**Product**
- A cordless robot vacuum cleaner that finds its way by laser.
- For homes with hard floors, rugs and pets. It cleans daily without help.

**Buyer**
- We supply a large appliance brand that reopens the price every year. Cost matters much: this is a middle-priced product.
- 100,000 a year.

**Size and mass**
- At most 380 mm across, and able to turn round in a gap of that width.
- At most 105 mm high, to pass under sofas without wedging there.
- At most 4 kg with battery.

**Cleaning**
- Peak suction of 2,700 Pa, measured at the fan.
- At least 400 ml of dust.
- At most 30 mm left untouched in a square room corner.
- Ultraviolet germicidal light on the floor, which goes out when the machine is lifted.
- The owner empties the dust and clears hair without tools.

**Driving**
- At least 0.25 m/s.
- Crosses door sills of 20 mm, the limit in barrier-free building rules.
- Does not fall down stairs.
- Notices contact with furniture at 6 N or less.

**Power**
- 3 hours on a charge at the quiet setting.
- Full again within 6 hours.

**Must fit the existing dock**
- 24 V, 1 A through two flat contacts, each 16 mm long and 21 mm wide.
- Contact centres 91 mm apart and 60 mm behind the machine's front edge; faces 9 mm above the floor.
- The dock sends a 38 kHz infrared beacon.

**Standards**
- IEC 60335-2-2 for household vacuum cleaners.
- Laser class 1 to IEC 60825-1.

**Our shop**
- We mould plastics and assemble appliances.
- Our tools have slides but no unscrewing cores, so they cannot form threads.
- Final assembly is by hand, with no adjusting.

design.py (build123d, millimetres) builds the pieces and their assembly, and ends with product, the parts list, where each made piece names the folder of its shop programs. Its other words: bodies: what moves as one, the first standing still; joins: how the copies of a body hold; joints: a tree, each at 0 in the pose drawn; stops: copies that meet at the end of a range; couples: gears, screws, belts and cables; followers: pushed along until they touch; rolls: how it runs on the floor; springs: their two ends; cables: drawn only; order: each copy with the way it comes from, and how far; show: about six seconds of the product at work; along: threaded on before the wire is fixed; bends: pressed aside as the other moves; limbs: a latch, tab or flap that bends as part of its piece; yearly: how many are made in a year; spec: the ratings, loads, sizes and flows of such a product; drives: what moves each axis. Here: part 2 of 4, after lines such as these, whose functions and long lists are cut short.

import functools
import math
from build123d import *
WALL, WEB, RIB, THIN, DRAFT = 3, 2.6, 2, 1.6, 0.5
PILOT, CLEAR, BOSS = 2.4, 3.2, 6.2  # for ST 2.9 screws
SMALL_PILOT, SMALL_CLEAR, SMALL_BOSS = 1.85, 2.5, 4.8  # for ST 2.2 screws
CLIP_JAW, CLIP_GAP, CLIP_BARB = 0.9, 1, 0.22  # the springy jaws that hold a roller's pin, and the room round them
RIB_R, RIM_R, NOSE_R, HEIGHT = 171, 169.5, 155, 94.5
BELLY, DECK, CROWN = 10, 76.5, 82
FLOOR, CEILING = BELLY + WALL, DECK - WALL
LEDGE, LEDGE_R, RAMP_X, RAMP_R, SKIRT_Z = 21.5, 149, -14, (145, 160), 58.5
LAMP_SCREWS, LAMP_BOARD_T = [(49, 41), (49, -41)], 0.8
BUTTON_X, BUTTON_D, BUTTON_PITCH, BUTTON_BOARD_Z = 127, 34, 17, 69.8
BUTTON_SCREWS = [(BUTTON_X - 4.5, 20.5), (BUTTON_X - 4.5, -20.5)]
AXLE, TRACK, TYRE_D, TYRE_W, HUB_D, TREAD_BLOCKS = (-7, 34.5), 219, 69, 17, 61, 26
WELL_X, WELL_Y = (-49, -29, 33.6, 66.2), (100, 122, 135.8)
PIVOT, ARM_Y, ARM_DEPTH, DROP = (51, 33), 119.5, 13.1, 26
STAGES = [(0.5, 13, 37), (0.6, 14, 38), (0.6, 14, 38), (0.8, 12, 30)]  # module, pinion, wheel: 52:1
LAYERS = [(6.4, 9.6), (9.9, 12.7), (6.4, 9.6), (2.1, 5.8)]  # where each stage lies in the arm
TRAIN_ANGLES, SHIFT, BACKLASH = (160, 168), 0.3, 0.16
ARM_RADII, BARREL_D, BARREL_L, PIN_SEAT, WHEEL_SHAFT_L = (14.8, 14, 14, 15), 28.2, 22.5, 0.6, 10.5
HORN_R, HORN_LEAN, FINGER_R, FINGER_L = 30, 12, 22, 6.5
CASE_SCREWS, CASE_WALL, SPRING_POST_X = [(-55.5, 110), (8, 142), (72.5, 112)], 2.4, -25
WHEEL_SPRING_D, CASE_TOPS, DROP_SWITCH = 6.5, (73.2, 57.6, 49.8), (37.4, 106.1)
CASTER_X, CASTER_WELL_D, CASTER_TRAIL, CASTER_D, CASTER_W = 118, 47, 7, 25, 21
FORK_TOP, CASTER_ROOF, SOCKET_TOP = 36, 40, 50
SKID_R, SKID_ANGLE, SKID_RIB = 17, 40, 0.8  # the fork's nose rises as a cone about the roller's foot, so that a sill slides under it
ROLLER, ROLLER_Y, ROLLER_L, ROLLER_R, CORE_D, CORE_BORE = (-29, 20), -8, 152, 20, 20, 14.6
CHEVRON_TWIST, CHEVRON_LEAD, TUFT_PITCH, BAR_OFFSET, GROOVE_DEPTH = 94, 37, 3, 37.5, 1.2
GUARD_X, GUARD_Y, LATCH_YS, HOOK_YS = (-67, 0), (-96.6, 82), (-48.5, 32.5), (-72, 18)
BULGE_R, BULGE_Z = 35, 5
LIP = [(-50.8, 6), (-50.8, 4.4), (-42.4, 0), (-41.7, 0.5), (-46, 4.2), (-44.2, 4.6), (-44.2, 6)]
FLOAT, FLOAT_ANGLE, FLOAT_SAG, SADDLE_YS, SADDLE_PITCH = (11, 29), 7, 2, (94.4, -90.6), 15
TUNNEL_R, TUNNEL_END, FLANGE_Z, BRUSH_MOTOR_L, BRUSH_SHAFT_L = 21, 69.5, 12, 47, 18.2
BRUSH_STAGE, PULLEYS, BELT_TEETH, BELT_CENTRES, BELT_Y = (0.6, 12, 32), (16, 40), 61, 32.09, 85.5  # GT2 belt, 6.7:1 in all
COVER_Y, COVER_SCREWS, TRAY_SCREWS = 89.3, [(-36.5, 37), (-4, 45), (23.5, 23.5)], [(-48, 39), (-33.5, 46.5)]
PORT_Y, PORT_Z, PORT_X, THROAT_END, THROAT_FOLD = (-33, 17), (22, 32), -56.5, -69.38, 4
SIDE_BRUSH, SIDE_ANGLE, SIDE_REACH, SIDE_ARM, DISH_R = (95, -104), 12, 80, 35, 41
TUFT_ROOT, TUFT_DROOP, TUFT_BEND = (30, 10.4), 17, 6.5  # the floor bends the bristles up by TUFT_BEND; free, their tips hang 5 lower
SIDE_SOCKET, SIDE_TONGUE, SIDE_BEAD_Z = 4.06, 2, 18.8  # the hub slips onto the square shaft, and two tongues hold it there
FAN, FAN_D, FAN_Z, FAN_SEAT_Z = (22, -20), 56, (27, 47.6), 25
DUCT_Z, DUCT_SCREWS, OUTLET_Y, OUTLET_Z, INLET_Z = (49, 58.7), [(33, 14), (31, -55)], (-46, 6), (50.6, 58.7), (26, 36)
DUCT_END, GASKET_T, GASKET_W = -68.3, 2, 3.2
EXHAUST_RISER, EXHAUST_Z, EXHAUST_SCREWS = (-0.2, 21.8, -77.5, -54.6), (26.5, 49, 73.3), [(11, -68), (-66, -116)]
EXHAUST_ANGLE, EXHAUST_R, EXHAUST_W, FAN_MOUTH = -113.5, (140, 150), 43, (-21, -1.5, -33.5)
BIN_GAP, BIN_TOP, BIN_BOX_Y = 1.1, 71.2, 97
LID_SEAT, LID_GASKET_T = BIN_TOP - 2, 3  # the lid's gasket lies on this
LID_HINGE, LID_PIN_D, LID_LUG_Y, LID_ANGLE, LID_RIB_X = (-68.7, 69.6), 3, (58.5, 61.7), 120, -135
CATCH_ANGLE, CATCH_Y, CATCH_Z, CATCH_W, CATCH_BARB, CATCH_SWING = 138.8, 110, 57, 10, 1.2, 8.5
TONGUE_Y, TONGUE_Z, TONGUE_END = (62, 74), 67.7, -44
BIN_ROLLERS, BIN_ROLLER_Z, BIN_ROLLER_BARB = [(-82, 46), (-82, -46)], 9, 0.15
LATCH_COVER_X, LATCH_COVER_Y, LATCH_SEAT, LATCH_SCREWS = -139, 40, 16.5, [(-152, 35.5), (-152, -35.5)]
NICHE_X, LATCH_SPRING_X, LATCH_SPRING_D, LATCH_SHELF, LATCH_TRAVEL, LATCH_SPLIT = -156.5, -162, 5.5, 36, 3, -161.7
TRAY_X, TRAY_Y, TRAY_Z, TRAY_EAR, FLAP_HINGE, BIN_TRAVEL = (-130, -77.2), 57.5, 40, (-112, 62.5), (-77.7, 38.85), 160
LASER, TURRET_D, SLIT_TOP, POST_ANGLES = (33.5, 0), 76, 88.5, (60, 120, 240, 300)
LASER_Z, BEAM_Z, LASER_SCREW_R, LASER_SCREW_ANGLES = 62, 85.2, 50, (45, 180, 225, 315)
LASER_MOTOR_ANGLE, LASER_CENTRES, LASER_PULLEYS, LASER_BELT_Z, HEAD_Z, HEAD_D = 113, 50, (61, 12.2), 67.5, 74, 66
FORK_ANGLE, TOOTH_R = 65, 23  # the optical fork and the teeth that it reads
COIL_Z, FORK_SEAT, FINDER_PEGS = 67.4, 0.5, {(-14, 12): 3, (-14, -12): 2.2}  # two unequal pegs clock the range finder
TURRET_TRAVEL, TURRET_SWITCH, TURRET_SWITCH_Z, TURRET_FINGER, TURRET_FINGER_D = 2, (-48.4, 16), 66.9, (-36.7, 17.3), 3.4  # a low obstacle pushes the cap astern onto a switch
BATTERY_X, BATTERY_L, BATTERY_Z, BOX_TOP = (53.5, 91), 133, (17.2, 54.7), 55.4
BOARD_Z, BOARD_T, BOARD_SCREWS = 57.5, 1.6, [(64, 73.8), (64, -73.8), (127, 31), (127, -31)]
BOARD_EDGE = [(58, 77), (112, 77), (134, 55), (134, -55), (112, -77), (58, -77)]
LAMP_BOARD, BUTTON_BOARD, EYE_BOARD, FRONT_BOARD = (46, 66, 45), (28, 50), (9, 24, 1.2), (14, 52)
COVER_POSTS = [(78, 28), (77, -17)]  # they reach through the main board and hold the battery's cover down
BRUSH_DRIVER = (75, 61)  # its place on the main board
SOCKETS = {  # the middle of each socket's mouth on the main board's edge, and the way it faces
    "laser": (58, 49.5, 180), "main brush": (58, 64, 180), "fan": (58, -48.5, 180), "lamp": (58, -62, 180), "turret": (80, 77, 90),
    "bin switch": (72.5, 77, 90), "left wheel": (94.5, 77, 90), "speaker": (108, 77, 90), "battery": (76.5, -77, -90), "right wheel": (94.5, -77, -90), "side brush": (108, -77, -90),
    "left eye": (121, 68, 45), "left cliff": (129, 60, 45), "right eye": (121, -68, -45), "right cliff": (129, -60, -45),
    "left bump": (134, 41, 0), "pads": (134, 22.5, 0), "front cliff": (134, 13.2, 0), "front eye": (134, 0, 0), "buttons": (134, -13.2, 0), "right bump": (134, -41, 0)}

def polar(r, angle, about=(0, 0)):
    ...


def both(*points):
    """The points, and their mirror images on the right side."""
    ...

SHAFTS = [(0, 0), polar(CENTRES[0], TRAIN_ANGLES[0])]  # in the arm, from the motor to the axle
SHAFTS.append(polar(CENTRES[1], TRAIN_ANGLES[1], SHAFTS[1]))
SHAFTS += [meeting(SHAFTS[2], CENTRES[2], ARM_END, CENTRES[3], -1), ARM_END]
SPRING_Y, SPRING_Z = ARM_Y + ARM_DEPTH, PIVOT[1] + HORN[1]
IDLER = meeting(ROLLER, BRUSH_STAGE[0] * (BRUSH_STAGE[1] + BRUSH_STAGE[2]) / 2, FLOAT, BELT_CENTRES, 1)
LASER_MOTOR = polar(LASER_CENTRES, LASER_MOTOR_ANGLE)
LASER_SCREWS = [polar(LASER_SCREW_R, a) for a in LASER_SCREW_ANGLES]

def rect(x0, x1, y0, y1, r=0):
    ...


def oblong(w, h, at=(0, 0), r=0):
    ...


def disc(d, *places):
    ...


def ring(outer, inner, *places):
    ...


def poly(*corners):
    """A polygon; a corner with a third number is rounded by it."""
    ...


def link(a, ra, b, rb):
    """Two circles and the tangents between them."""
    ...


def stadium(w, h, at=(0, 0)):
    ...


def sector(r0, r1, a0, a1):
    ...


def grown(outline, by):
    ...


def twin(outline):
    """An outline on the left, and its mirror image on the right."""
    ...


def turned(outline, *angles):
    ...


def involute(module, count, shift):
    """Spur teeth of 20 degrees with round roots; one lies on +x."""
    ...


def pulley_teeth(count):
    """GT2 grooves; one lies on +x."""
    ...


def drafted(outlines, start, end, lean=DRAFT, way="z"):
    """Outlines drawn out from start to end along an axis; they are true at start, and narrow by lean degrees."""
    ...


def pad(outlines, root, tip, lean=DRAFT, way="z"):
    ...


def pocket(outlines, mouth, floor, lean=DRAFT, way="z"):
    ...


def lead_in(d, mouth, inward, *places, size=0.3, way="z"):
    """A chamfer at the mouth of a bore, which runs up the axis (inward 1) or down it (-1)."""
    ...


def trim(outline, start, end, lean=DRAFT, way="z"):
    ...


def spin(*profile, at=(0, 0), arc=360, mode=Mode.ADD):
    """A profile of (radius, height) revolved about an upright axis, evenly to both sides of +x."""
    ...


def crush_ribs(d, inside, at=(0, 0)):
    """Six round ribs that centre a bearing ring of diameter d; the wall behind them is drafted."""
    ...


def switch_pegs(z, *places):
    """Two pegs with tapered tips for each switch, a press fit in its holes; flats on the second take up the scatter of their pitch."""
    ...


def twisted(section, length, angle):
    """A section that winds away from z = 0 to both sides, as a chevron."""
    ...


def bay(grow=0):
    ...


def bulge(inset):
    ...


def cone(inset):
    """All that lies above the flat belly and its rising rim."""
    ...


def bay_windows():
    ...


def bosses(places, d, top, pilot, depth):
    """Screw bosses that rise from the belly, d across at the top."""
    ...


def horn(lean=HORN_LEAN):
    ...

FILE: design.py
def make_motor_pinion():
    with BuildPart() as pinion:
        pad(involute(*STAGES[0][:2], SHIFT), LAYERS[0][0], LAYERS[0][1] + 0.6, 0)
        pad(disc(5), LAYERS[0][0], 3)
        pad(disc(4.4), LAYERS[0][1], WHEEL_SHAFT_L + 1, 0)
        pocket(disc(1.94), 2, WHEEL_SHAFT_L, 0)  # it is pressed on until the shaft bottoms
        lead_in(1.94, 3, 1)
    return pinion.part


def cluster(k):
    """The wheel of stage k, in one piece with the pinion of the next."""
    (low, high), (start, end) = LAYERS[k], LAYERS[k + 1]
    with BuildPart() as gear:
        pad(involute(STAGES[k][0], STAGES[k][2], -SHIFT), low, high, 0)
        pad(involute(*STAGES[k + 1][:2], SHIFT), min(start, high), max(end, low), 0)
        pocket(disc(2.1), 0, 14, 0)
        lead_in(2.1, min(low, start), 1)
        lead_in(2.1, max(high, end), -1)
    return gear.part


def make_first_gear():
    return cluster(0)


def make_second_gear():
    return cluster(1)


def make_third_gear():
    return cluster(2)


def make_output_gear():
    low, high = LAYERS[3]
    with BuildPart() as gear:
        pad(involute(STAGES[3][0], STAGES[3][2], -SHIFT), low, high, 0)
        pad(disc(8), low, THIN + 0.15, 0)
        pocket(disc(4.92), 0, high, 0)
        pocket(disc(5.9), high, high - 0.3, 45)  # lead-in; the punch keeps a flat at its edge
    return gear.part


def axle_profile():
    top = LAYERS[3][1]
    return [(0, -18), (1.95, -18), (2.25, -17.5), (2.25, -10), (2.48, -9.4), (2.48, top), (3.5, top), (3.5, top + 1.2), (3.2, top + 1.5), (0, top + 1.5)]


def make_axle():
    """Knurled under the gear and under the hub."""
    with BuildPart() as axle:
        spin(*axle_profile())
    return axle.part


def hub_keys(grow=0):
    return turned(rect(HUB_D / 2 - 1, HUB_D / 2 + 0.7 + grow, -1.5 - grow, 1.5 + grow), *range(0, 360, 60))


def make_wheel_hub():
    """z is outboard, from the middle of the tyre."""
    r, h, seat = HUB_D / 2, TYRE_W / 2, ARM_Y - TRACK / 2 - 9.7
    with BuildPart() as hub:
        spin((0, -h), (r + 0.02, -h), (r + 0.18, 0), (r + 0.02, h), (r - 2.3, h), (r - WEB, -h + WEB), (5.15, -h + WEB), (5, seat), (0, seat))
        pad(turned(rect(4.5, r - 1.5, -1, 1), *range(0, 360, 60)), -h + 1, seat - 1, 1)
        pad(hub_keys(), -3, 3, 0)
        spin((0, -h), (2.35, -h), (2.22, -h + 1.5), (2.22, seat - 1.5), (2.4, seat), (0, seat), mode=Mode.SUBTRACT)
    return hub.part


def make_tyre():
    r, h, bore = TYRE_D / 2, TYRE_W / 2, HUB_D / 2 - 0.65  # it is stretched onto the hub
    slant = lambda u, w0, w1, run: poly((u - 0.7, w0), (u + 0.7, w0), (u + 0.7 + run, w1), (u - 0.7 + run, w1))
    grooves = drafted([slant(1, 0, 4, -2.6) + slant(1, 0, -4, -2.6), slant(-3.5, 4, h + 0.5, -2.4), slant(-3.5, -4, -h - 0.5, -2.4)], r - 1.2, r + 1, 0, "x")
    with BuildPart() as tyre:
        spin((bore, -h), (r, -h, 1), (r, -4.4), (r - 0.8, -4.3), (r - 0.8, -3.5), (r, -3.4), (r, 3.4), (r - 0.8, 3.5), (r - 0.8, 4.3), (r, 4.4), (r, h, 1), (bore, h))
        with PolarLocations(0, TREAD_BLOCKS):
            add(grooves, mode=Mode.SUBTRACT)
        pocket(hub_keys(0.05), -h, h, 0)
    return tyre.part


def hood(inset):
    """The outer case of the left wheel, inset from its skin: three steps, over tyre, arm and motor."""
    g, base, inset = CASE_WALL + 0.15 - inset, PIVOT[1] - inset, 0.75 * inset  # the roofs are thinner than the walls
    (x0, x1, _, x3), (y0, y1, y2), (tyre, arm, motor) = WELL_X, WELL_Y, CASE_TOPS
    cut = 0.41 * inset
    with BuildPart() as case:
        pad(rect(x0 - g, 30 + g, y0 - g, y1 + g, 1.5 + g), base, tyre - inset)
        trim(poly((-60, 20), (-60, 40 - inset - cut), (-26 + cut, tyre - inset + 2.4), (8.5 - cut, tyre - inset + 2.4), (40, 42.5 - inset - cut), (40, 20)), 90, 130, 0, "y")
        pad(rect(x1 - g, x3 + g, ARM_Y - 0.8 - g, y2 + g, 3 + g), base, arm - inset)
        pad(rect(20, x3 + g, y0 - g, y1 + 3, 1.5 + g), base, motor - inset)
    return case.part


@functools.cache
def make_left_wheel_case():
    split, (_, arm, motor) = PIVOT[1], CASE_TOPS
    ears = [link(CASE_SCREWS[0], 3.8, (WELL_X[0] + 2, CASE_SCREWS[0][1]), 4.5), link(CASE_SCREWS[1], 3.8, (CASE_SCREWS[1][0], WELL_Y[2] - 2), 4.5), link(CASE_SCREWS[2], 3.8, (WELL_X[3] - 2, CASE_SCREWS[2][1]), 4.5)]
    with BuildPart() as case:
        add(hood(0))
        pad(ears, split, split + RIB, 0)
        add(hood(CASE_WALL), mode=Mode.SUBTRACT)
        pad(oblong(5, 8, (PIVOT[0] + SHAFTS[3][0], ARM_Y + ARM_DEPTH - 2)), arm - 1, split + SHAFTS[3][1] + ARM_RADII[2], 0)  # upper stop
        pad(rect(SPRING_POST_X - 3.5, SPRING_POST_X, SPRING_Y - 2, SPRING_Y + 2, 1), arm - 0.5, SPRING_Z + 4)
        add(switch_pegs(motor, DROP_SWITCH))
        pocket(disc(CLEAR, *CASE_SCREWS), split - 1, split + 3, 0)
        pocket(disc(BARREL_D, PIVOT), 96, 101, 0, "y")
        pocket(disc(8.3, PIVOT), 135, 140, 0, "y")
        pocket(rect(44.4, 58, ARM_Y - FINGER_L - 0.8, ARM_Y + 0.6), split + 12, arm + 1, 0)
        pocket(Pos(*PIVOT) * horn(HORN_LEAN - DROP) + rect(48, 62.5, split, 70), SPRING_Y - 2.1, SPRING_Y + 2.1, 0, "y")  # the slot's rear end is the lower stop
    return case.part


def make_right_wheel_case():
    return mirror(make_left_wheel_case(), Plane.XZ)


# ---------------------------------------------------------------- caster
def under_skid(inset):
    """All that lies under the skid ribs of the fork's nose, or under a skin inset from them."""
    heel = polar(inset, SKID_ANGLE + 90, (SKID_R, 9))
    low, high = polar(-10, SKID_ANGLE, heel), polar(25, SKID_ANGLE, heel)
    with BuildPart() as room:
        spin(low, (high[0], low[1]), high, at=(-CASTER_TRAIL, 0))
    return room.part


def fork_bowl(inset):
    r = CASTER_WELL_D / 2 - 2 - inset
    with BuildPart() as bowl:
        spin((0, 9 + inset), (r - 0.4, 9 + inset, 9 - inset), (r, 29 + inset), (0, 29 + inset))
        add(under_skid(SKID_RIB + inset), mode=Mode.SUBTRACT)
    return bowl.part


def clip_slot(at, d, barb=CLIP_BARB):
    """A seat for a pin that is pushed in from below, past two barbs."""
    x, z, neck = *at, d / 2 - barb
    return disc(d + 0.04, at) + poly((x - neck, z), (x + neck, z), (x + neck, z - d / 2), (x + d / 2 + 0.3, z - 2 * d), (x - d / 2 - 0.3, z - 2 * d), (x - neck, z - d / 2))


def make_caster_fork():
    x, half, end, jaw = -CASTER_TRAIL, CASTER_W / 2 + 0.6, 15.3, 1.5 + CLIP_JAW
    relief = jaw + CLIP_GAP
    with BuildPart() as fork:
        add(fork_bowl(0))
        pad([rect(6, 25, y - 0.8, y + 0.8) & disc(CASTER_WELL_D - 5.5) for y in (-9, 0, 9)], 20, 9.6, 1)  # skid ribs
        add(under_skid(0), mode=Mode.SUBTRACT)
        add([room & fork_bowl(RIB) for room in drafted(disc(50) - rect(-25, 7.8, -half - RIB, half + RIB), 30, 8, 1)], mode=Mode.SUBTRACT)
        add([seat & fork_bowl(1) for seat in drafted(twin(rect(x - relief - THIN, x + relief + THIN, half + 1, 17)), 8, CASTER_D / 2 + 3.2, 1)])
        pad(disc(9), 28, FORK_TOP - 0.2)
        pocket(rect(x - CASTER_D / 2 - 3, x + CASTER_D / 2 + 0.8, -half, half, 2), 8, CASTER_D + 1.5, 1)
        pocket(twin(rect(x - relief, x + relief, half - 1, end) - rect(x - jaw, x + jaw, 0, end - CLIP_GAP)), 9, CASTER_D / 2 + 1.7)  # it frees the jaws
        pocket(clip_slot((x, CASTER_D / 2), 3), CLIP_GAP / 2 - end, end - CLIP_GAP / 2, 0, "y")
        pocket(disc(3.92), FORK_TOP, 28, 0)
        lead_in(3.92, FORK_TOP - 0.2, -1)
    return fork.part


def stem_profile(grooved=True):
    clip = [(2, SOCKET_TOP + 0.15), (1.6, SOCKET_TOP + 0.15), (1.6, SOCKET_TOP + 0.8), (2, SOCKET_TOP + 0.8)] if grooved else []
    return [(0, 28.5), (1.7, 28.5), (2, 29), (2, FORK_TOP - 0.2), (3.5, FORK_TOP - 0.2), (3.5, FORK_TOP + 1.1), (2, FORK_TOP + 1.1), *clip, (2, SOCKET_TOP + 2), (1.7, SOCKET_TOP + 2.5), (0, SOCKET_TOP + 2.5)]


def make_caster_stem():
    """Knurled below its collar; the groove takes a DIN 6799 3.2 clip."""
    with BuildPart() as stem:
        spin(*stem_profile())
    return stem.part


def barrel(d, width, bore, crown):
    r, h = d / 2, width / 2
    with BuildPart() as roller:
        with BuildSketch(Plane.XZ):
            with BuildLine():
                ThreePointArc((r - crown, -h), (r, 0), (r - crown, h))
                Polyline((r - crown, h), (bore / 2 + 0.15, h), (bore / 2, 2.8), (bore / 2, -2.8), (bore / 2 + 0.15, -h), (r - crown, -h))
            make_face()
        revolve(axis=Axis.Z)
    return roller.part

def make_caster_roller():
    with BuildPart() as roller:
        add(barrel(CASTER_D, CASTER_W, 3.15, 2.5))
        for way in (1, -1):
            pocket(ring(CASTER_D - 7, 7), way * CASTER_W / 2, way, 1.5)
    return roller.part


# ---------------------------------------------------------------- main brush
def arch(r):
    """The tunnel's section: round above the roller, drafted below."""
    (x, z), flare = ROLLER, 0.15
    with BuildSketch() as s:
        with BuildLine():
            ThreePointArc((x + r, z), (x, z + r), (x - r, z))
            Polyline((x - r, z), (x - r - flare, FLANGE_Z), (x + r + flare, FLANGE_Z), (x + r, z))
        make_face()
    return s.sketch


def port(grow):
    return rect(PORT_Y[0] - grow, PORT_Y[1] + grow, PORT_Z[0] - grow, PORT_Z[1] + grow, 2 + grow)


def make_brush_housing():
    """It floats about the brush motor's axis.."""
    (x, z), top, end = ROLLER, FLANGE_Z + RIB, ROLLER_Y - ROLLER_L / 2 - 1.5
    stop = FLOAT[1] + (DUCT_Z[0] - FLOAT[1] - (FLOAT[0] - x + 2) * math.sin(math.radians(FLOAT_ANGLE))) / math.cos(math.radians(FLOAT_ANGLE))
    bracket = drafted(poly((-14, 34), (-14, FLANGE_Z), (-0.5, FLANGE_Z), (-0.5, 22), (FLOAT[0], FLOAT[1] - 5), (FLOAT[0], FLOAT[1] + 5)) + disc(10, FLOAT), end + 1, end - 3, 0, "y")[0]
    with BuildPart() as housing:
        pad(arch(TUNNEL_R + WEB), end - 3, TUNNEL_END, 0, "y")
        trim(rect(-70, 0, end - 2.2, 90), FLANGE_Z, 50)
        pad(rect(GUARD_X[0], GUARD_X[1] - 0.5, GUARD_Y[0] + 0.5, TUNNEL_END + 10, 7) & rect(-70, 0, -100, TUNNEL_END), FLANGE_Z, top, 0)
        pad(rect(x - 8, x + 8, end - 11, end, 2), FLANGE_Z, z + 8)
        pad(port(RIB), -40, PORT_X, way="x")
        pad([rect(-2.6, -0.5, y - 6, y + 6) for y in HOOK_YS], FLANGE_Z, 21)
        pad(oblong(4, 8, (x, FAN[1])), z + TUNNEL_R, stop, 0)  # upper stop
        add([bracket & drafted(rect(x0, x1, end - 2, end + 0.5), root, tip, 1)[0] for x0, x1, root, tip in ((-15, 0, FLANGE_Z, 40), (-0.5, 17, FLOAT[1], 40), (-0.5, 17, FLOAT[1], 21))])
        pad(disc(6, FLOAT), end - 1, end - 9, 0, "y")
        add([boss & drafted(rect(-70, 0, TUNNEL_END - 8.3, 90), z, 55, 1)[0] for boss in drafted([link(p, 2.75, (p[0], z + 8), 3.1) for p in TRAY_SCREWS], TUNNEL_END - 9, TUNNEL_END, 0, "y")])
        add(drafted(arch(TUNNEL_R), end - 1, TUNNEL_END, 0, "y")[0] & drafted(rect(-70, 0, end, 90), FLANGE_Z, 50)[0], mode=Mode.SUBTRACT)
        pocket(rect(x - 6.1, x + 6.1, end - 9.1, end - 1.9), FLANGE_Z, z + 6)  # pocket of the bearing block
        pocket(rect(x - 3.5, x + 3.5, end - 3, end + 1), FLANGE_Z, z + 3.5)
        pocket(port(0), PORT_X, -38, way="x")
        pocket([*[rect(-65.2, -57.2, y - 11.5, y + 11.5) for y in LATCH_YS], *[rect(-5.5, -2.6, y - 4.5, y + 4.5) for y in HOOK_YS]], FLANGE_Z, top, 0)
        pocket(disc(SMALL_PILOT, *TRAY_SCREWS), TUNNEL_END, TUNNEL_END - 6.5, way="y")
    return housing.part


def brush_box(inset=0):
    outline = link(ROLLER, ROLLER[1] - BULGE_Z - WALL - inset, IDLER, 16 - inset) + link(IDLER, 16 - inset, FLOAT, 13 - inset)
    return outline if inset else outline + disc(SMALL_BOSS + 0.6, *COVER_SCREWS)


def brush_motor_screws():
    return [(FLOAT[0], FLOAT[1] + way * 8) for way in (-1, 1)]


def make_brush_gear_case():
    """The motor's tray."""
    y = TUNNEL_END
    with BuildPart() as case:
        pad(arch(TUNNEL_R + WEB) + brush_box() + [link(p, 3.5, ROLLER, 8) & rect(-70, 0, 30, 60) for p in TRAY_SCREWS], y, y + RIB, 0, "y")
        pad(brush_box() - (brush_box(1.8) - disc(SMALL_BOSS + 0.2, *COVER_SCREWS)), y + RIB, COVER_Y, 1, "y")
        pad([disc(22.6, ROLLER), disc(5, IDLER)], y + RIB, y + 6, 1, "y")
        pocket(disc(19.5, ROLLER), y + 6.1, y + 1, 1, "y")  # seat of a 6800 bearing
        pad(crush_ribs(19, True, ROLLER), y + 1, y + 5.4, 0, "y")
        pocket(disc(1.98, IDLER), y + 7, y + 1.2, 0, "y")
        pocket(disc(5.4, *brush_motor_screws()), y + RIB, y + 1.5, 0, "y")
        pocket([disc(16, ROLLER), disc(10.1, FLOAT), disc(2.8, *brush_motor_screws()), disc(SMALL_CLEAR, *TRAY_SCREWS)], y, y + 7, 0, "y")
        pocket(disc(SMALL_PILOT, *COVER_SCREWS), COVER_Y, COVER_Y - 7, way="y")
        lead_in(1.98, y + 6, -1, IDLER, way="y")
        lead_in(10.1, y, 1, FLOAT, way="y")
    return case.part


def make_brush_gear_cover():
    with BuildPart() as cover:
        pad(brush_box(), COVER_Y, COVER_Y + THIN, 0, "y")
        pad(ring(6, 3, FLOAT), COVER_Y + THIN, SADDLE_YS[0] + 2.5, way="y")  # trunnion
        pad(disc(5, IDLER), COVER_Y + THIN, COVER_Y + THIN + 1, 0, "y")  # it keeps the pin in
        pocket([disc(2.05, IDLER), disc(SMALL_CLEAR, *COVER_SCREWS)], COVER_Y, COVER_Y + THIN, 0, "y")
        lead_in(2.05, COVER_Y, 1, IDLER, size=0.5, way="y")
    return cover.part


# The three wheels of the brush drive are drawn along z, from the face of the tray outward.
def make_roller_gear():
    with BuildPart() as gear:
        pad(involute(BRUSH_STAGE[0], BRUSH_STAGE[2], -SHIFT), 6.5, 11.4, 0)
        pad(disc(12), 6.5, 6, 0)
        spin((0, 0), (4.7, 0), (5.03, 0.6), (5.03, 6), (0, 6))
        pocket(Rot(0, 0, 45) * oblong(5.5, 5.5, r=0.6), 0, 9)  # square socket of the roller
        pocket(Rot(0, 0, 45) * oblong(6.2, 6.2, r=1), 0, 0.5, 45)
        pocket(ring(13.5, 9), 11.4, 9)
    return gear.part


def make_idler_pulley():
    start, end = BELT_Y - TUNNEL_END - 3.3, COVER_Y - TUNNEL_END - 0.3
    with BuildPart() as pulley:
        pad(involute(*BRUSH_STAGE[:2], SHIFT), 6.3, start - 1, 0)
        pad(disc(27), start - 1, start, 0)
        pad(pulley_teeth(PULLEYS[1]), start, end, 0)
        pocket(ring(19.5, 6), end, start + 1)
        pocket(disc(2.1), 0, 21, 0)
        lead_in(2.1, 6.3, 1)
    return pulley.part


def make_motor_pulley():
    start, end = BELT_Y - TUNNEL_END - 3.3, COVER_Y - TUNNEL_END - 0.5
    with BuildPart() as pulley:
        pad(disc(12), start - 1, start, 0)
        pad(pulley_teeth(PULLEYS[0]), start, end, 0)
        pocket(disc(2.24), 0, BRUSH_SHAFT_L, 0)  # it is pressed on until the shaft bottoms
        lead_in(2.24, start - 1, 1)
    return pulley.part


def make_pivot_cap():
    screws = [(way * SADDLE_PITCH / 2, 0) for way in (-1, 1)]
    with BuildPart() as cap:
        pad(stadium(SADDLE_PITCH + 5.2, 5.2), 0, RIB, 0)
        pad(disc(9.6) & rect(-6, 6, 0, 6), -2, 2, 0, "y")
        pocket(disc(6.3), -3, 3, 0, "y")
        pocket(disc(SMALL_CLEAR, *screws), 0, RIB, 0)
    return cap.part


# The roller is drawn along z from its middle, with its driven end at +z.
def strip_foot(r=CORE_D / 2, gap=0):
    """The section of a groove in the core, out to the radius r; a blade or a row of bristles sits flush in each, with a gap for the glue."""
    floor, mouth = CORE_D / 2 - GROOVE_DEPTH, Vector(polar(CORE_D / 2, 19))
    over = 2 * mouth - Vector(polar(floor, 10))
    return Pos(gap, 0) * poly(*both(polar(floor, 10), (over.X, over.Y), (CORE_D, over.Y))) & disc(2 * r)


def make_roller_core():
    h, r, over = ROLLER_L / 2, CORE_D / 2, (ROLLER_L + 2) / (ROLLER_L - 2)
    with BuildPart() as core:
        spin((0, -h), (r, -h), (r, h - 0.6), (0, h))
        for k in range(6):
            add(twisted(Rot(0, 0, ROLLER_PHASE - CHEVRON_LEAD + 30 + 60 * k) * strip_foot(r + 0.6), ROLLER_L + 2, CHEVRON_TWIST * over), mode=Mode.SUBTRACT)
        pocket(ring(CORE_D + 2, CORE_D - 0.8), -0.4, 0.4, 0)  # the seam at its middle
        pocket(disc(CORE_BORE), -h, h - WALL, 0.3)
        lead_in(CORE_BORE, -h, 1)
        pad(Rot(0, 0, 45) * oblong(5.15, 5.15, r=0.8), h - 1, h + 6.5, 2)
    return core.part


def make_roller_plug():
    h, r, seat = ROLLER_L / 2, CORE_D / 2, CORE_BORE / 2
    with BuildPart() as plug:
        spin((1.78, -h - 2.9), (2.1, -h - 2.9), (3, -h - 1), (r, -h - 1), (r, -h), (seat + 0.04, -h), (seat - 0.02, -h + 7), (seat - 1.5, -h + 7), (seat - 1.6, -h + 1.4), (3.3, -h + 1.4), (3.2, -h + 7.6), (0, -h + 7.6), (0, -h + 6.4), (1.48, -h + 6.4), (1.48, -h - 2.6))
    return plug.part


def make_roller_blade():
    r = CORE_D / 2
    with BuildPart() as blade:
        add(twisted(Rot(0, 0, -CHEVRON_TWIST / 2) * (strip_foot(gap=0.03) + rect(r - 0.5, ROLLER_R - 0.1, -0.6, 0.6)), ROLLER_L - 2, CHEVRON_TWIST))
        for way in (-1, 1):
            pocket(ring(50, 28.6), way * BAR_OFFSET - 2.5, way * BAR_OFFSET + 2.5, 0)  # it clears the guard's bars
    return blade.part


def make_bristle_row():
    r, half = CORE_D / 2, ROLLER_L / 2 - 1
    places = [z for z in (TUFT_PITCH * (k + 0.5) for k in range(-25, 25)) if abs(abs(z) - BAR_OFFSET) > 3]
    with BuildPart() as row:
        add(twisted(strip_foot(gap=0.03), 2 * half, CHEVRON_TWIST))
        add([Solid.make_cone(0.9, 1.35, ROLLER_R - r + 0.4, Plane((*polar(r - 0.5, a), z), z_dir=(*polar(1, a), 0))) for z in places for a in [CHEVRON_TWIST * abs(z) / half]])
    return row.part


def make_bearing_block():
    """Drawn along z, which points to the roller."""
    with BuildPart() as block:
        pad(rect(-5.9, 5.9, -5.9, ROLLER[1] - FLANGE_Z, 1), 0, -6.8)
        pocket(disc(6.96), 0, -4, 0)  # seat of a 683 bearing
        pocket(disc(5.4), -4, -5.4, 0)
        lead_in(6.96, 0, -1, size=0.4)
    return block.part


def make_guard():
    (x, z), y0, y1 = ROLLER, ROLLER_Y - ROLLER_L / 2 - 1.3, ROLLER_Y + ROLLER_L / 2 + 0.5
    frame = lambda g: rect(-51 - g, -6.8 + g / 2, y0 - 3 - g, y1 + 3 + g, 1)
    latch = poly((-59, 11), (-57.6, 11), (-57.8, 21, 2), (-64.6, 21, 2), (-64.8, 17.4), (-65.95, 14.6), (-65.95, 14.1), (-64.8, 14.1), (-64.8, 11.8), (-67, 11.8), (-67, 9.5), (-63.5, 9.5), (-63.3, 19.7), (-59.15, 19.7))
    hook = poly((-4.3, 11), (-2.7, 11), (-2.8, 21.1), (-1.9, 21.1), (-1.9, 21.6), (-3, 24), (-4.1, 24))
    across = lambda section, ya, yb, root, tip: drafted(section, ya, yb, 0, "y")[0] & drafted(rect(-80, 10, ya, yb), root, tip, 1)[0]  # drawn along y, with drafted ends
    with BuildPart() as guard:
        pad(rect(*GUARD_X, *GUARD_Y, 7), BELLY, FLANGE_Z, 0)
        add(across(bulge(0) & rect(-60, 0, 0, 11), *GUARD_Y, 11, 0))
        add(drafted(frame(1.2) - frame(0), 0, BELLY + 0.7, 0)[0] - drafted(bulge(0.7), *GUARD_Y, 0, "y")[0], mode=Mode.SUBTRACT)
        pad(frame(0), BELLY + 0.7, 4, 1)
        pocket(rect(-52, -42, y0, y1), 3, 6, 0)  # seat of the lip
        add(across(disc(2 * TUNNEL_R, ROLLER) & rect(-60, 0, 7.2, 13), y0 - 0.1, y1 + 0.1, 13, 3), mode=Mode.SUBTRACT)
        pocket(rect(-44.6, -8.9, y0 - 0.1, y1 + 0.1), 13, 3, 1)
        for ya, yb in ((y1 - 1, GUARD_Y[1] + 1), (GUARD_Y[0] - 1, y0 - 1.6)):
            add(across(bulge(WALL - 0.1), ya, yb, 13, 3), mode=Mode.SUBTRACT)
        pad(oblong(8, RIB, (x, y0 - 5.5)), 6.5, FLANGE_Z, 1)  # it holds the bearing block up
        for way in (-1, 1):
            y = ROLLER_Y + way * BAR_OFFSET
            pad(poly((-44, 3), (-8, 3), (-8, 5), (-42, 5), (-43, 7.2), (-45.5, 7.2), (-45.5, 6), (-44, 6)), y - 1.5, y + 1.5, 0, "y")
        pocket([rect(-70, -59, y - 13, y + 13, 1.5) for y in LATCH_YS], BELLY, FLANGE_Z, 0)
        add([*[across(latch, y - 11, y + 11, 9, 22) for y in LATCH_YS], *[across(hook, y - 4, y + 4, 10, 25) for y in HOOK_YS]])
    return guard.part


def make_floor_lip():
    half = ROLLER_L / 2
    with BuildPart() as lip:
        pad(poly(*LIP), ROLLER_Y - half, ROLLER_Y + half, 0, "y")
    return lip.part


def throat_folds(wall):
    """The bellows' inside, grown by wall; each fold lies a little higher than the one before."""
    climb = (INLET_Z[0] - PORT_Z[0]) / (PORT_X - THROAT_END - 1)
    flank = [(max(1, 0.65 + wall), 0), (0.6 + wall, 0.4), (0.45 + wall, THROAT_FOLD)]
    fold = [*flank, *[(-x, grow) for x, grow in reversed(flank)]]
    rows = [(PORT_X - 1.7 - 3.7 * k + x, grow) for k in range(3) for x, grow in fold][2:]
    rows = [(PORT_X, RIB - 0.25), (PORT_X - 1.1 + wall, RIB - 0.25), *rows, (THROAT_END + 1, 0)]
    with BuildPart() as bellows:
        pad(port(RIB - 0.25 + wall), PORT_X + 3.3, PORT_X, 0, "x")
        loft([Plane.YZ.offset(x) * (Pos(0, climb * (PORT_X - x)) * port(grow + wall)) for x, grow in rows], ruled=True)
        pad(Pos(0, INLET_Z[0] - PORT_Z[0]) * port(wall), THROAT_END + 1, THROAT_END, 0, "x")
    return bellows.part


def make_throat():
    """A bellows of three folds from the housing's port to the bay's wall, so limp that the brush floats by its own weight.."""
    with BuildPart() as throat:
        add(throat_folds(0.9))
        pad(Pos(0, INLET_Z[0] - PORT_Z[0]) * port(5), THROAT_END + 1, THROAT_END, 0, "x")
        add(throat_folds(0), mode=Mode.SUBTRACT)
    return throat.part


# ---------------------------------------------------------------- side brush
def side_keys(grow=0):
    return turned(rect(7, 8.6 + grow, -1 - grow, 1 + grow), 0, 120, 240)


def side_beads(d):
    """They click into the grooves of the square shaft."""
    return disc(d, (2.25, SIDE_BEAD_Z), (-2.25, SIDE_BEAD_Z))


def make_side_hub():
    spur = poly((7, -3.5), (16, -0.6), (16, 0.6), (7, 3.5))
    with BuildPart() as hub:
        spin((0, 11.8), (5.5, 12.2, 1), (5.6, 13.4), (6.4, 13.4), (6.5, 13), (10.5, 13.4, 1), (11, 15), (7.6, 15), (7.5, 19.8), (0, 19.8))
        pad(Rot(0, 0, 180) * spur, 15, 13.6, 0)
        pad(side_keys(), 15, 18, 0)
        pocket(ring(12, 8.4), 19.8, 15.5)
        pocket(oblong(SIDE_SOCKET, SIDE_SOCKET), 19.8, 14.5, 0)
        pocket(twin(rect(-5, 5, SIDE_TONGUE / 2, SIDE_SOCKET / 2)), 19.8, 15.5, 0)  # slits beside the tongues
        pad(side_beads(0.8), -SIDE_TONGUE / 2, SIDE_TONGUE / 2, 0, "y")
    return hub.part


def make_side_arms(drilled=True):
    band = SIDE_ARM - 7  # the thicker sleeve that holds a tuft
    side = poly((9, 15), (12, 15), (SIDE_ARM - 10, 9.8), (band, 8.9), (band, 8.6), (SIDE_ARM - 0.3, 6.6), (SIDE_ARM + 0.5, 10.9), (SIDE_ARM - 10, 14), (12, 18), (9, 18))
    arm = drafted(side, -3.5, 3.5, 0, "y")[0] & drafted(poly(*both((8, 3.3), (22, 2.3), (band, 2.4), (band, 3), (40, 3))), 0, LEDGE, 0)[0]
    seat = Pos(TUFT_ROOT[0], 0, TUFT_ROOT[1]) * Rot(0, 90 + TUFT_DROOP, 0) * Solid.make_cylinder(1.25, 7)
    with BuildPart() as arms:
        pad(ring(21.5, 14.7) - side_keys(0.05), 15, 18, 0)
        with PolarLocations(0, 3):
            add(arm)
            if drilled:
                add(seat, mode=Mode.SUBTRACT)
    return arms.part


def make_side_tuft():
    """Nylon bristles that fan out along z from their root, drawn as the floor bends them; a wire staple anchors it in the arm."""
    length = SIDE_REACH - TUFT_ROOT[0] - 4
    with BuildPart() as tuft:
        pad(disc(2.6), 0, 6, 0)
        for k in range(-4, 5):
            add(Solid.make_cone(0.4, 0.3, length, Plane((0.35 * (-1) ** k, 0.17 * k, 4.5), z_dir=(-math.tan(math.radians(TUFT_BEND)), math.tan(math.radians(2.5 * k)), 1))))
    return tuft.part


# ---------------------------------------------------------------- air path
def duct_plan(inset):
    r = FAN_D / 2 - inset
    return disc(2 * r, FAN) + rect(DUCT_END - inset, FAN[0], FAN[1] - r, FAN[1] + r)


def make_duct():
    low, high = DUCT_Z
    with BuildPart() as duct:
        pad(duct_plan(0), low, high, 1)
        pad([link(p, 3.8, FAN, 12) for p in DUCT_SCREWS], low, low + THIN, 0)
        pocket(duct_plan(RIB), high, low + THIN, 1)
        pad(rect(-64, -4, FAN[1] - 0.7, FAN[1] + 0.7), low + 1, high, 1)  # it bears the lid against the suction
        pocket([disc(28, FAN), disc(SMALL_CLEAR, *DUCT_SCREWS)], low, low + THIN, 0)
    return duct.part


def make_duct_lid():
    with BuildPart() as lid:
        pad(duct_plan(0), DUCT_Z[1], DUCT_Z[1] + THIN, 0)
        pad(disc(FAN_D - 4.3, FAN) - disc(FAN_D - 6.8, FAN) - rect(-10, FAN[0] - 8, -60, 20), DUCT_Z[1], DUCT_Z[1] - 1.2, 0)  # locating lip
    return lid.part


def exhaust_plan(inset=0):
    """From the fan's mouth round the right wheel's case to the vents."""
    (x0, x1, inner, start), (r0, r1), half, g = EXHAUST_RISER, EXHAUST_R, EXHAUST_W / 2 - inset, inset
    outer, (front, rear) = -96 + g, (-53 - g, -73 + g)
    mouth = [polar(aside, EXHAUST_ANGLE + 90, polar(r, EXHAUST_ANGLE)) for r, aside in ((r0 + g / 2, half), (r1 - g, half), (r1 - g, -half), (r0, -half))]
    return poly((x1 - g, start - g), (x1 - g, outer, 14 - g), (front, outer, 1.2 + g), (front, -124 - g / 2, 3 + g), *mouth, (rear, -112), (rear, inner - g, 16 - g), (x0 + g, inner - g), (x0 + g, start - g))


def fan_mouth(inset):
    """Drawn flat: x is the robot's x, y its z."""
    return rect(FAN[0] + FAN_MOUTH[0] + inset, FAN[0] + FAN_MOUTH[1] - inset, FAN_Z[0] + inset, FAN_Z[1] - inset, 1)


def make_exhaust_duct():
    """An open trough; the shell's deck closes it."""
    foot, floor, top = EXHAUST_Z
    riser, start = rect(*EXHAUST_RISER), EXHAUST_RISER[3]
    with BuildPart() as duct:
        pad(exhaust_plan(), top, floor)
        pad(riser, top, foot)
        pocket(exhaust_plan(THIN), top, floor + THIN)
        pocket(grown(riser, -THIN), top, foot + THIN)
        pocket(fan_mouth(1.5), start + 1, start - 3, 0, "y")
        pocket(Rot(0, 0, EXHAUST_ANGLE) * rect(EXHAUST_R[0] + 5, EXHAUST_R[1] + 2, 3 - EXHAUST_W / 2, EXHAUST_W / 2 - 3), top, floor + THIN)  # the foam leans on what is left of this wall
        for place, z in zip(EXHAUST_SCREWS, EXHAUST_Z):
            pocket(disc(SMALL_CLEAR, place), z, z + THIN, 0)
    return duct.part


def make_fan_seat():
    with BuildPart() as seat:
        spin((17.6, FAN_Z[0]), (25, FAN_Z[0]), (25, FAN_SEAT_Z), (21.7, FAN_SEAT_Z), (21.7, FAN_SEAT_Z - 4), (17.6, FAN_SEAT_Z - 4))
    return seat.part


def sheet(outline, t):
    with BuildPart() as cut:
        extrude(outline, t, dir=(0, 0, 1))
    return cut.part


def make_fan_gasket():
    return sheet(ring(42, 30), 2)


def port_gasket(across, up):
    """Drawn flat: x is the robot's y, y its z."""
    w = GASKET_W
    return sheet(rect(across[0] - w, across[1] + w, up[0] - w, up[1] + w, 1 + w) - rect(*across, *up, 1), GASKET_T)


def make_inlet_gasket():
    return port_gasket(PORT_Y, INLET_Z)


def make_outlet_gasket():
    return port_gasket(OUTLET_Y, OUTLET_Z)


def make_light_baffle():
    """It keeps a cliff sensor's emitter from shining straight at its receiver."""
    return sheet(oblong(4.4, 7, r=1), 6)


def make_eye_baffle():
    """It keeps an eye's emitter from shining at its receiver by way of the bumper's window."""
    return sheet(oblong(9, 9, r=1), 8)


def make_exhaust_gasket():
    return sheet(grown(fan_mouth(0), 0.5) - fan_mouth(1.5), GASKET_T)


def make_exhaust_foam():
    """Open-celled; it muffles the exhaust."""
    return sheet(oblong(EXHAUST_Z[2] - EXHAUST_Z[1] - THIN, EXHAUST_W - 2 * THIN, r=1), 6)


def make_battery_pad():
    return sheet(oblong(20, 110, r=2), 1)


def make_battery_cover():
    """It shuts the pack's box off from the main board.."""
    (x0, x1), end = BATTERY_X, BATTERY_L / 2 + 0.3
    with BuildPart() as cover:
        pad(rect(x0 - WEB, x1 + WEB, -end - WEB, end + WEB, 1) - oblong(16, 2 * WEB, (SOCKETS["battery"][0], -end - WEB)), BOX_TOP, BOX_TOP + THIN, 0)
        pad([rect(x0 - 0.3, x0 + 0.9, -end, end), rect(x1 - 0.9, x1 + 0.3, -end, end)], BOX_TOP, BOX_TOP - 2.4, 3)  # lips that locate it in the box
        pad(oblong(9, 9, BRUSH_DRIVER), BOX_TOP, BOX_TOP - 0.4, 0)
        pocket(oblong(6, 6, BRUSH_DRIVER), BOX_TOP + THIN, BOX_TOP + 0.8, 0)  # an air gap under the brush driver's thermal vias
    return cover.part


# ---------------------------------------------------------------- bin
def bin_plan(inset=0):
    """At the bin's floor; the walls lean out from there."""
    return bay(-BIN_GAP - inset) & disc(2 * (RIM_R - 0.5 - inset))


def latch_cover_plan(grow):
    return rect(-180, LATCH_COVER_X + grow, -LATCH_COVER_Y - grow, LATCH_COVER_Y + grow, 2 + grow)


def catch_windows():
    """A fingertip reaches the lid's catches through these."""
    return [rect(way * CATCH_Y - 6.5, way * CATCH_Y + 6.5, CATCH_Z - 13, CATCH_Z + 0.05, 1) for way in (1, -1)]


def lid_seat(inset):
    """The dust chamber's rim."""
    half = BIN_BOX_Y + WALL + 0.3 - inset
    return (bin_plan(0.7 + inset) & rect(-180, 0, -half, half)) - rect(-180, NICHE_X + 0.5 + inset, -41.5 - inset, 41.5 + inset)


def bin_hollow():
    """The dust chamber and the two dry wings."""
    with BuildPart() as room:
        pad(bin_plan(WALL), BELLY, BIN_TOP + 1, -DRAFT)
        add(cone(WALL), mode=Mode.INTERSECT)
        pocket(latch_cover_plan(WALL), 0, LATCH_SEAT + RIB)
        pocket(rect(-180, NICHE_X + WALL, -43.4, 43.4, 2), BELLY, BIN_TOP + 2)
        pocket([rect(x - 12, -70, y - 7.8, y + 7.8, 2) for x, y in BIN_ROLLERS], BELLY, 17.5)
    return room.part


def make_bin():
    flap_posts = [oblong(8, 2.4, (FLAP_HINGE[0] - 1, y)) for y in (PORT_Y[0] - 3.6, PORT_Y[1] + 3.6)]
    with BuildPart() as tub:
        pad(bin_plan(), BELLY, BIN_TOP, -DRAFT)
        add(bin_hollow(), mode=Mode.SUBTRACT)
        inside = bin_plan(1)
        pad(twin(rect(-170, -70, BIN_BOX_Y, BIN_BOX_Y + WALL)) & inside, BELLY, BIN_TOP)
        pad([*[r & inside for r in turned(rect(152, 170, -0.8, 0.8), 156, 204)], sector(151.5, 153.1, 141, 164), sector(151.5, 153.1, 196, 219)], BELLY, 21)
        pad([r & inside for r in turned(rect(135, 170, -1.2, 1.2), 137.5, 222.5)], BELLY, 40)  # webs in the wings
        pad([rect(-93.5, -92, -BIN_BOX_Y - 1, BIN_BOX_Y + 1), *[twin(rect(-93, -81, y - 0.6, y + 0.6)) for y in (21, 63, 79, 90)]], BELLY, 15)
        # posts that carry the flap and the filter tray
        pad([*[p & inside for p in flap_posts], twin(rect(TRAY_X[0] - 5, TRAY_X[0] + 5, 44, 46.8)), twin(rect(-101, -98.6, TRAY_Y - 5, TRAY_Y + 3))], BELLY, TRAY_Z)
        pad(twin(rect(TRAY_X[0] - 4.7, TRAY_X[0] - 0.05, 44.3, 46.5)), TRAY_Z, OUTLET_Z[1])
        pad(twin(rect(-100.7, -98.9, TRAY_Y + 0.1, TRAY_Y + 2.7)), TRAY_Z, TRAY_Z + 6)
        pad(disc(SMALL_BOSS + 0.8, *LATCH_SCREWS), LATCH_SEAT, LATCH_SEAT + 8)
        add(bosses(both(TRAY_EAR), SMALL_BOSS - 0.4, LID_SEAT - RIB, SMALL_PILOT, 7))
        add(cone(0), mode=Mode.INTERSECT)
        pad(twin(poly((-74, TONGUE_Y[0]), (TONGUE_END - 3, TONGUE_Y[0]), (TONGUE_END, TONGUE_Y[0] + 2), (TONGUE_END, TONGUE_Y[1] - 2), (TONGUE_END - 3, TONGUE_Y[1]), (-74, TONGUE_Y[1]))), BIN_TOP, TONGUE_Z)
        for side in (1, -1):  # pins of the lid's hinge
            pad(disc(LID_PIN_D, LID_HINGE), side * (TONGUE_Y[0] + 0.5), side * LID_LUG_Y[0], 0, "y")
        pocket(latch_cover_plan(0.3), BELLY - 1, LATCH_SEAT)
        pocket((rect(-180, NICHE_X, -40.2, 40.2) & disc(2 * (RIM_R - 2.2))) + rect(-180, -160, -37.7, 37.7), LATCH_SEAT - 1, BIN_TOP - RIB)  # the latch slides in here
        pocket(rect(-162.8, -158.85, -8.5, 8.5), BIN_TOP - 3, BIN_TOP, 0)
        pocket(lid_seat(0), BIN_TOP, LID_SEAT, 0)
        pocket(disc(SMALL_PILOT, *LATCH_SCREWS), LATCH_SEAT, LATCH_SEAT + 6)
        for x, y in BIN_ROLLERS:
            jaws, end_stop = rect(x - 1 - CLIP_JAW, x + 1 + CLIP_JAW, 5.6, 8.2 - CLIP_GAP), rect(x - 3.2, x + 3.2, 8.2, 9.6, 0.5)
            pad(twin(jaws + end_stop).moved(Pos(0, y)), BELLY + 1, BIN_ROLLER_Z - 2.2)
            pocket(clip_slot((x, BIN_ROLLER_Z), 2, BIN_ROLLER_BARB), y - 8.2, y + 8.2, 0, "y")
        pocket([rect(x - 10, x + 7.5, y - 5.6, y + 5.6, 1) for x, y in BIN_ROLLERS], 5, 15.5)
        pocket(stadium(2.3, 6, (FLAP_HINGE[0], FLAP_HINGE[1] + 1.85)), PORT_Y[0] - 6, PORT_Y[1] + 6, 0, "y")
        pocket(bay_windows(), -70, -76.5, 0, "x")
        pocket(catch_windows(), -140, -117, 0, "x")
    return tub.part


def lid_catch(side):
    """Where a catch of the lid hangs: x points outward from the face of its arm."""
    return Rot(0, 0, side * CATCH_ANGLE) * Pos(RIM_R - WALL - 0.4, 0)


def catch_slot():
    """The room of the pin that forms a catch's back; its free sides lean 3 degrees."""
    rows = ((CATCH_Z - 0.35, 0), (CATCH_Z + 37.65, 2))
    with BuildPart() as room:
        loft([Pos(0, 0, z) * rect(0, CATCH_BARB + 0.3 + grow, -CATCH_W / 2 - 0.2 - grow, CATCH_W / 2 + 0.2 + grow) for z, grow in rows], ruled=True)
    return room.part


def hinge_clip():
    """The seat of a hinge pin; it opens forward."""
    return Pos(*LID_HINGE) * Rot(0, 0, 90) * clip_slot((0, 0), LID_PIN_D + 0.1)


def make_bin_lid():
    """It swings up about its front edge when both catches are pressed in."""
    (x, z), top, slot = LID_HINGE, BIN_TOP + RIB, catch_slot()
    section = poly((-1.4, top - 1), (-1.15, CATCH_Z - 7), (-0.05, CATCH_Z - 7), (0, CATCH_Z - 3.5), (CATCH_BARB, CATCH_Z - 0.7), (CATCH_BARB, CATCH_Z), (0, CATCH_Z), (0, top - 1))
    catch = drafted(section, -CATCH_W, CATCH_W, 0, "y")[0] & drafted(oblong(8, CATCH_W), top, CATCH_Z - 8, 0.6)[0]
    lug = disc(6.4, LID_HINGE) + rect(x - 3.2, x + 3.2, z, top) + rect(x - 5, x, BIN_TOP, top) - hinge_clip()
    with BuildPart() as lid:
        pad(bin_plan(-0.45), BIN_TOP, top, 0)
        pad((bin_plan(WALL - 0.25) - bin_plan(WALL + 1.15)) & twin(rect(-180, -60, CATCH_Y + 9, 132)), BIN_TOP, BIN_TOP - 3)
        pad([twin(oblong(RIB, 7, (x, TRAY_Y - THIN - 3.7))) for x in (TRAY_X[0] + 10, TRAY_X[1] - 10)], BIN_TOP, OUTLET_Z[0] - 0.15, 0.6)  # they hold the filter down against the suction
        pad(oblong(THIN, 174, (LID_RIB_X, 0)), BIN_TOP, BIN_TOP - 12)  # it keeps the lid flat on its gasket between the catches
        pocket(rect(-162.8, -158.5, -8.5, 8.5), BIN_TOP, top, 0)
        for side in (1, -1):
            add(lid_catch(side) * slot, mode=Mode.SUBTRACT)
            add(lid_catch(side) * catch)
            pad(lug, side * LID_LUG_Y[0], side * LID_LUG_Y[1], 0, "y")
    return lid.part


def make_lid_gasket():
    """It seals the dust chamber's rim and the filter tray's.."""
    with BuildSketch() as outline:
        add(lid_seat(0.1))
        add(lid_seat(0.1 + GASKET_W) - rect(TRAY_X[0] - 1.9, 0, -TRAY_Y - 1.9, TRAY_Y + 1.9), mode=Mode.SUBTRACT)
        fillet(outline.vertices(), 1)
        add(tray_plan(THIN - 0.1), mode=Mode.SUBTRACT)
    return sheet(outline.sketch, LID_GASKET_T)


def tray_plan(inset):
    return rect(TRAY_X[0] + inset, TRAY_X[1] - inset, -TRAY_Y + inset, TRAY_Y - inset, 3 - inset)


def make_filter_tray():
    """Its floor is the coarse grid."""
    with BuildPart() as tray:
        pad(tray_plan(0), TRAY_Z, LID_SEAT, -DRAFT)
        pad(twin(link(TRAY_EAR, 3.4, (TRAY_EAR[0], TRAY_Y - 3), 5)), LID_SEAT - RIB, LID_SEAT, 0)
        pocket(disc(SMALL_CLEAR, *both(TRAY_EAR)), LID_SEAT - RIB, LID_SEAT, 0)
        pocket(tray_plan(THIN), TRAY_Z + THIN, BIN_TOP + 1, -DRAFT)
        pocket([oblong(20, 6.5, (sum(TRAY_X) / 2 + 11 * way, 8.5 * (k - 5.5))) for way in (-1, 1) for k in range(12)], TRAY_Z, TRAY_Z + THIN, 0)
        pocket(bay_windows()[1], TRAY_X[1] + 1, TRAY_X[1] - 3, 0, "x")
    return tray.part

def make_flap():
    """It hangs behind the inlet and keeps the dust in when the fan stops. Drawn about its hinge."""
    with BuildPart() as flap:
        pad(rect(PORT_Y[0] - 2, PORT_Y[1] + 2, INLET_Z[0] - FLAP_HINGE[1] - 1.5, 0), 0, 1.2, 0, "x")
        pad(rect(PORT_Y[0] - 2, PORT_Y[1] + 2, INLET_Z[0] - FLAP_HINGE[1] - 1.5, INLET_Z[0] - FLAP_HINGE[1]), 0, 1.7, 0, "x")
        pad(disc(2), PORT_Y[0] - 6, PORT_Y[1] + 6, 0, "y")
    return flap.part


def make_latch():
    """The bright plate at the tail: pressed down, it draws its hook out of the deck; the hook's ramp ducks under the deck as the bin goes in."""
    low, high, split = LATCH_SEAT + LATCH_TRAVEL, BIN_TOP - RIB, LATCH_SPLIT
    drawn = lambda half, z0, z1, start, end: drafted(rect(-half, half, z0, z1), start, end, 1, "x")[0]
    band = lambda outer, inner: drafted(ring(2 * outer, 2 * inner), 0, DECK, 0)[0]
    with BuildPart() as latch:
        add(drawn(37, low, high, split, -175) & band(RIB_R - 1.2, 150))
        add([drawn(39.6, low, high, split, end) & band(166.7, 164.6) for end in (-175, -150)])  # its flanges slide behind the bin's wall
        add(drawn(34, low - 2, high - WALL, -150, -175) & band(167.4, 150), mode=Mode.SUBTRACT)
        add(drawn(28, high - 14, high - 11, -160, -175) & band(RIB_R, 168))  # finger ledge
        add(drawn(6, LATCH_SHELF - 0.1, LATCH_SHELF + 2.2, -168, NICHE_X - 0.8))  # the spring bears here
        add(drawn(34, high - WALL + 0.2, high, split, NICHE_X - 0.8))
        pad(poly((-162.4, high - 1), (-159, high - 1), (-159, CEILING - 0.4), (-161.6, CEILING + 2.3), (-162.4, CEILING + 2.3)), -8, 8, 0, "y")
    return latch.part


def make_latch_cover():
    low, spring = LATCH_SEAT - 4.5, (LATCH_SPRING_X, 0)
    with BuildPart() as room:
        spin((120, low + THIN), (158.7, low + THIN), (164.8, low + 3.4), (164.8, LATCH_SEAT + 1), (120, LATCH_SEAT + 1))
        trim(latch_cover_plan(-THIN) - disc(8, *LATCH_SCREWS) - link(spring, 3.4, (-168, 0), 3.4), LATCH_SEAT + 0.5, low, 1)
    with BuildPart() as cover:
        spin((130, low), (159, low), (166.5, low + 2.5), (166.5, LATCH_SEAT), (130, LATCH_SEAT))
        pad([rect(-170, -150, y - 0.6, y + 0.6) & disc(332) for y in (-31, 0, 31)], low + WALL, low + 0.01, 0)
        trim(latch_cover_plan(0), LATCH_SEAT, low - 1, 1.5)
        add(room.part, mode=Mode.SUBTRACT)
        pad(disc(4, spring), LATCH_SEAT, LATCH_SEAT + 5, 1)
        pocket(disc(5, *LATCH_SCREWS), low, LATCH_SEAT - RIB, 0)
        pocket(disc(SMALL_CLEAR, *LATCH_SCREWS), low, LATCH_SEAT, 0)
    return cover.part


def make_bin_roller():
    with BuildPart() as roller:
        add(barrel(11, 10.4, 2.15, 0.4))
        for way in (1, -1):
            pocket(ring(7.8, 4.8), way * 5.2, way, 1.5)
    return roller.part


# ---------------------------------------------------------------- laser
def laser_motor_screws():
    return [polar(8.5, LASER_MOTOR_ANGLE + way * 90, LASER_MOTOR) for way in (-1, 1)]


def make_laser_base():
    top, (x, y) = LASER_Z + THIN, TURRET_SWITCH
    with BuildPart() as base:
        pad(link((0, 0), HEAD_D / 2 + 1, LASER_MOTOR, 13) + [link((0, 0), 14, p, 4) for p in LASER_SCREWS] + rect(x - 2.5, 0, 0, y + 8, 2), LASER_Z, top, 0)
        pad(oblong(3.4, 13, TURRET_SWITCH), top, TURRET_SWITCH_Z, 1)
        add(switch_pegs(TURRET_SWITCH_Z, TURRET_SWITCH))
        pad(disc(SMALL_BOSS + 0.4, *LASER_SCREWS), top, CEILING, 1.5)
        pad(disc(36.6), top, HEAD_Z - 1, 1)
        pocket(disc(32.6), HEAD_Z - 1, HEAD_Z - 8, 1)  # seat of a 6804 bearing
        pad(crush_ribs(32, True), HEAD_Z - 8, HEAD_Z - 2, 0)
        pocket(disc(29), HEAD_Z - 8, top, 1)
        lead_in(32.6, HEAD_Z - 1, -1, size=0.5)
        pad(disc(4.9), top, top + 1.5, 3)  # pilot of the sending coil
        pocket(Rot(0, 0, FORK_ANGLE) * oblong(7.15, 6.15, (TOOTH_R, 0)), top, top - FORK_SEAT, 0)  # seat of the fork
        pocket(disc(SMALL_PILOT + 0.05, *LASER_SCREWS), CEILING, LASER_Z, 1)
        pocket([disc(6.1, LASER_MOTOR), disc(2.2, *laser_motor_screws())], LASER_Z, CEILING, 0)
        pocket(rect(-2, 2, 14, 19), LASER_Z, top + 1.6, 0)  # the sending coil's lead passes here
    return base.part


def groove(r):
    """The round belt's seat, as part of a profile from below upward; r is the belt's middle."""
    z = LASER_BELT_Z
    return [(r + 0.8, z - 2.1), (r + 0.8, z - 1.45), (r - 1, z - 0.5), (r - 1, z + 0.5), (r + 0.8, z + 1.45), (r + 0.8, z + 2.1)]


def make_laser_rotor():
    r, top = LASER_PULLEYS[0] / 2, HEAD_Z + RIB
    with BuildPart() as rotor:
        spin((7.4, HEAD_Z - 8), (9.4, HEAD_Z - 8), (9.7, HEAD_Z - 7.7), (9.85, HEAD_Z - 1), (11.5, HEAD_Z - 1), (11.5, HEAD_Z), (r - 2.7, HEAD_Z), (r - 2.5, LASER_BELT_Z - 2.1), *groove(r),
             (r + 0.9, HEAD_Z), (HEAD_D / 2, HEAD_Z), (HEAD_D / 2, top), (8.9, top), (8.36, top - 0.6), (8.27, COIL_Z), (7.4, COIL_Z))
        pad([sector(TOOTH_R - 0.6, TOOTH_R + 0.6, 24 * k - (6 if k else 3), 24 * k + (6 if k else 3)) for k in range(15)], HEAD_Z, HEAD_Z - 4.5, 1.5)  # the narrow tooth marks zero
        pad(crush_ribs(20, False), HEAD_Z - 1, HEAD_Z - 7, 0)
        pad(ring(HEAD_D - 3.5, HEAD_D - 6) - rect(20, 40, -22, 22), top, top + 1.5)
        pad([disc(d - 0.05, p) for p, d in FINDER_PEGS.items()], top, top + 1.6, 5)
    return rotor.part


def make_laser_hood():
    low, top = HEAD_Z + RIB, HEIGHT - 3.6
    with BuildPart() as lid:
        spin((0, top), (HEAD_D / 2 - 0.2, top, 2), (HEAD_D / 2, low), (HEAD_D / 2 - THIN, low), (HEAD_D / 2 - THIN - 0.2, top - THIN), (0, top - THIN))
        pocket(rect(20, 40, -19, 19), low - 1, SLIT_TOP + 0.3)  # the laser and its camera look out here
    return lid.part


def make_laser_pulley():
    """It is pressed on until the shaft bottoms."""
    low, high = LASER_BELT_Z - 3.3, LASER_BELT_Z + 2.1
    with BuildPart() as pulley:
        spin((1.27, low), (2.5, low), (2.6, LASER_BELT_Z - 2.1), *groove(LASER_PULLEYS[1] / 2), (2.5, high), (2.4, high + 1.2), (0, high + 1.2), (0, high), (0.97, high), (0.97, low + 0.3))
    return pulley.part


# ---------------------------------------------------------------- boards
def main_board_outline():
    return poly(*[(x, y, 2) for x, y in BOARD_EDGE])


def make_main_board():
    return sheet(main_board_outline() - disc(SMALL_CLEAR, *BOARD_SCREWS) - disc(5, *COVER_POSTS), BOARD_T)


def make_button_board():
    return sheet(oblong(*BUTTON_BOARD) - disc(SMALL_CLEAR, *[(x - BUTTON_X, y) for x, y in BUTTON_SCREWS]), BOARD_T)


def make_lamp_board():
    x0, x1, half = LAMP_BOARD
    return sheet(rect(x0, x1, -half, half) - disc(SMALL_CLEAR, *LAMP_SCREWS), LAMP_BOARD_T)


def make_infrared_board():
    return sheet(oblong(*EYE_BOARD[:2]), EYE_BOARD[2])


def make_front_board():
    return sheet(oblong(*FRONT_BOARD), EYE_BOARD[2])


# ---------------------------------------------------------------- bought parts
def rod(d, z0, z1, bore=0):
    with BuildPart() as part:
        pad(ring(d, bore) if bore else disc(d), z0, z1, 0)
    return part.part


def shaft(d, z0, z1, bore=0):
    """A rod or bush with chamfered ends."""
    with BuildPart() as part:
        add(rod(d, z0, z1, bore))
        chamfer(part.edges().filter_by(GeomType.CIRCLE), 0.3)
    return part.part


def pin(d, length):
    with BuildPart() as part:
        pad(disc(d), 0, length, 0)
        chamfer(part.edges().filter_by(GeomType.CIRCLE), d / 10)
    return part.part


def screw(d, length, head, high, point):
    """A pan head with a cross recess."""
    with BuildPart() as part:
        spin((0, -length), (0.3 if point > 1 else d / 2 - point, -length), (d / 2, point - length), (d / 2, 0), (head / 2, 0), (head / 2, 0.55 * high), (0.32 * head, high), (0, high))
        pocket(oblong(0.55 * head, 0.13 * head) + oblong(0.13 * head, 0.55 * head), high, 0.4 * high, 0)
    return part.part


def race(bore, outer, width, inner):
    step = (outer - bore) * 0.31
    return rod(bore + step, 0, width, bore) if inner else rod(outer, 0, width, bore + step + 0.1)
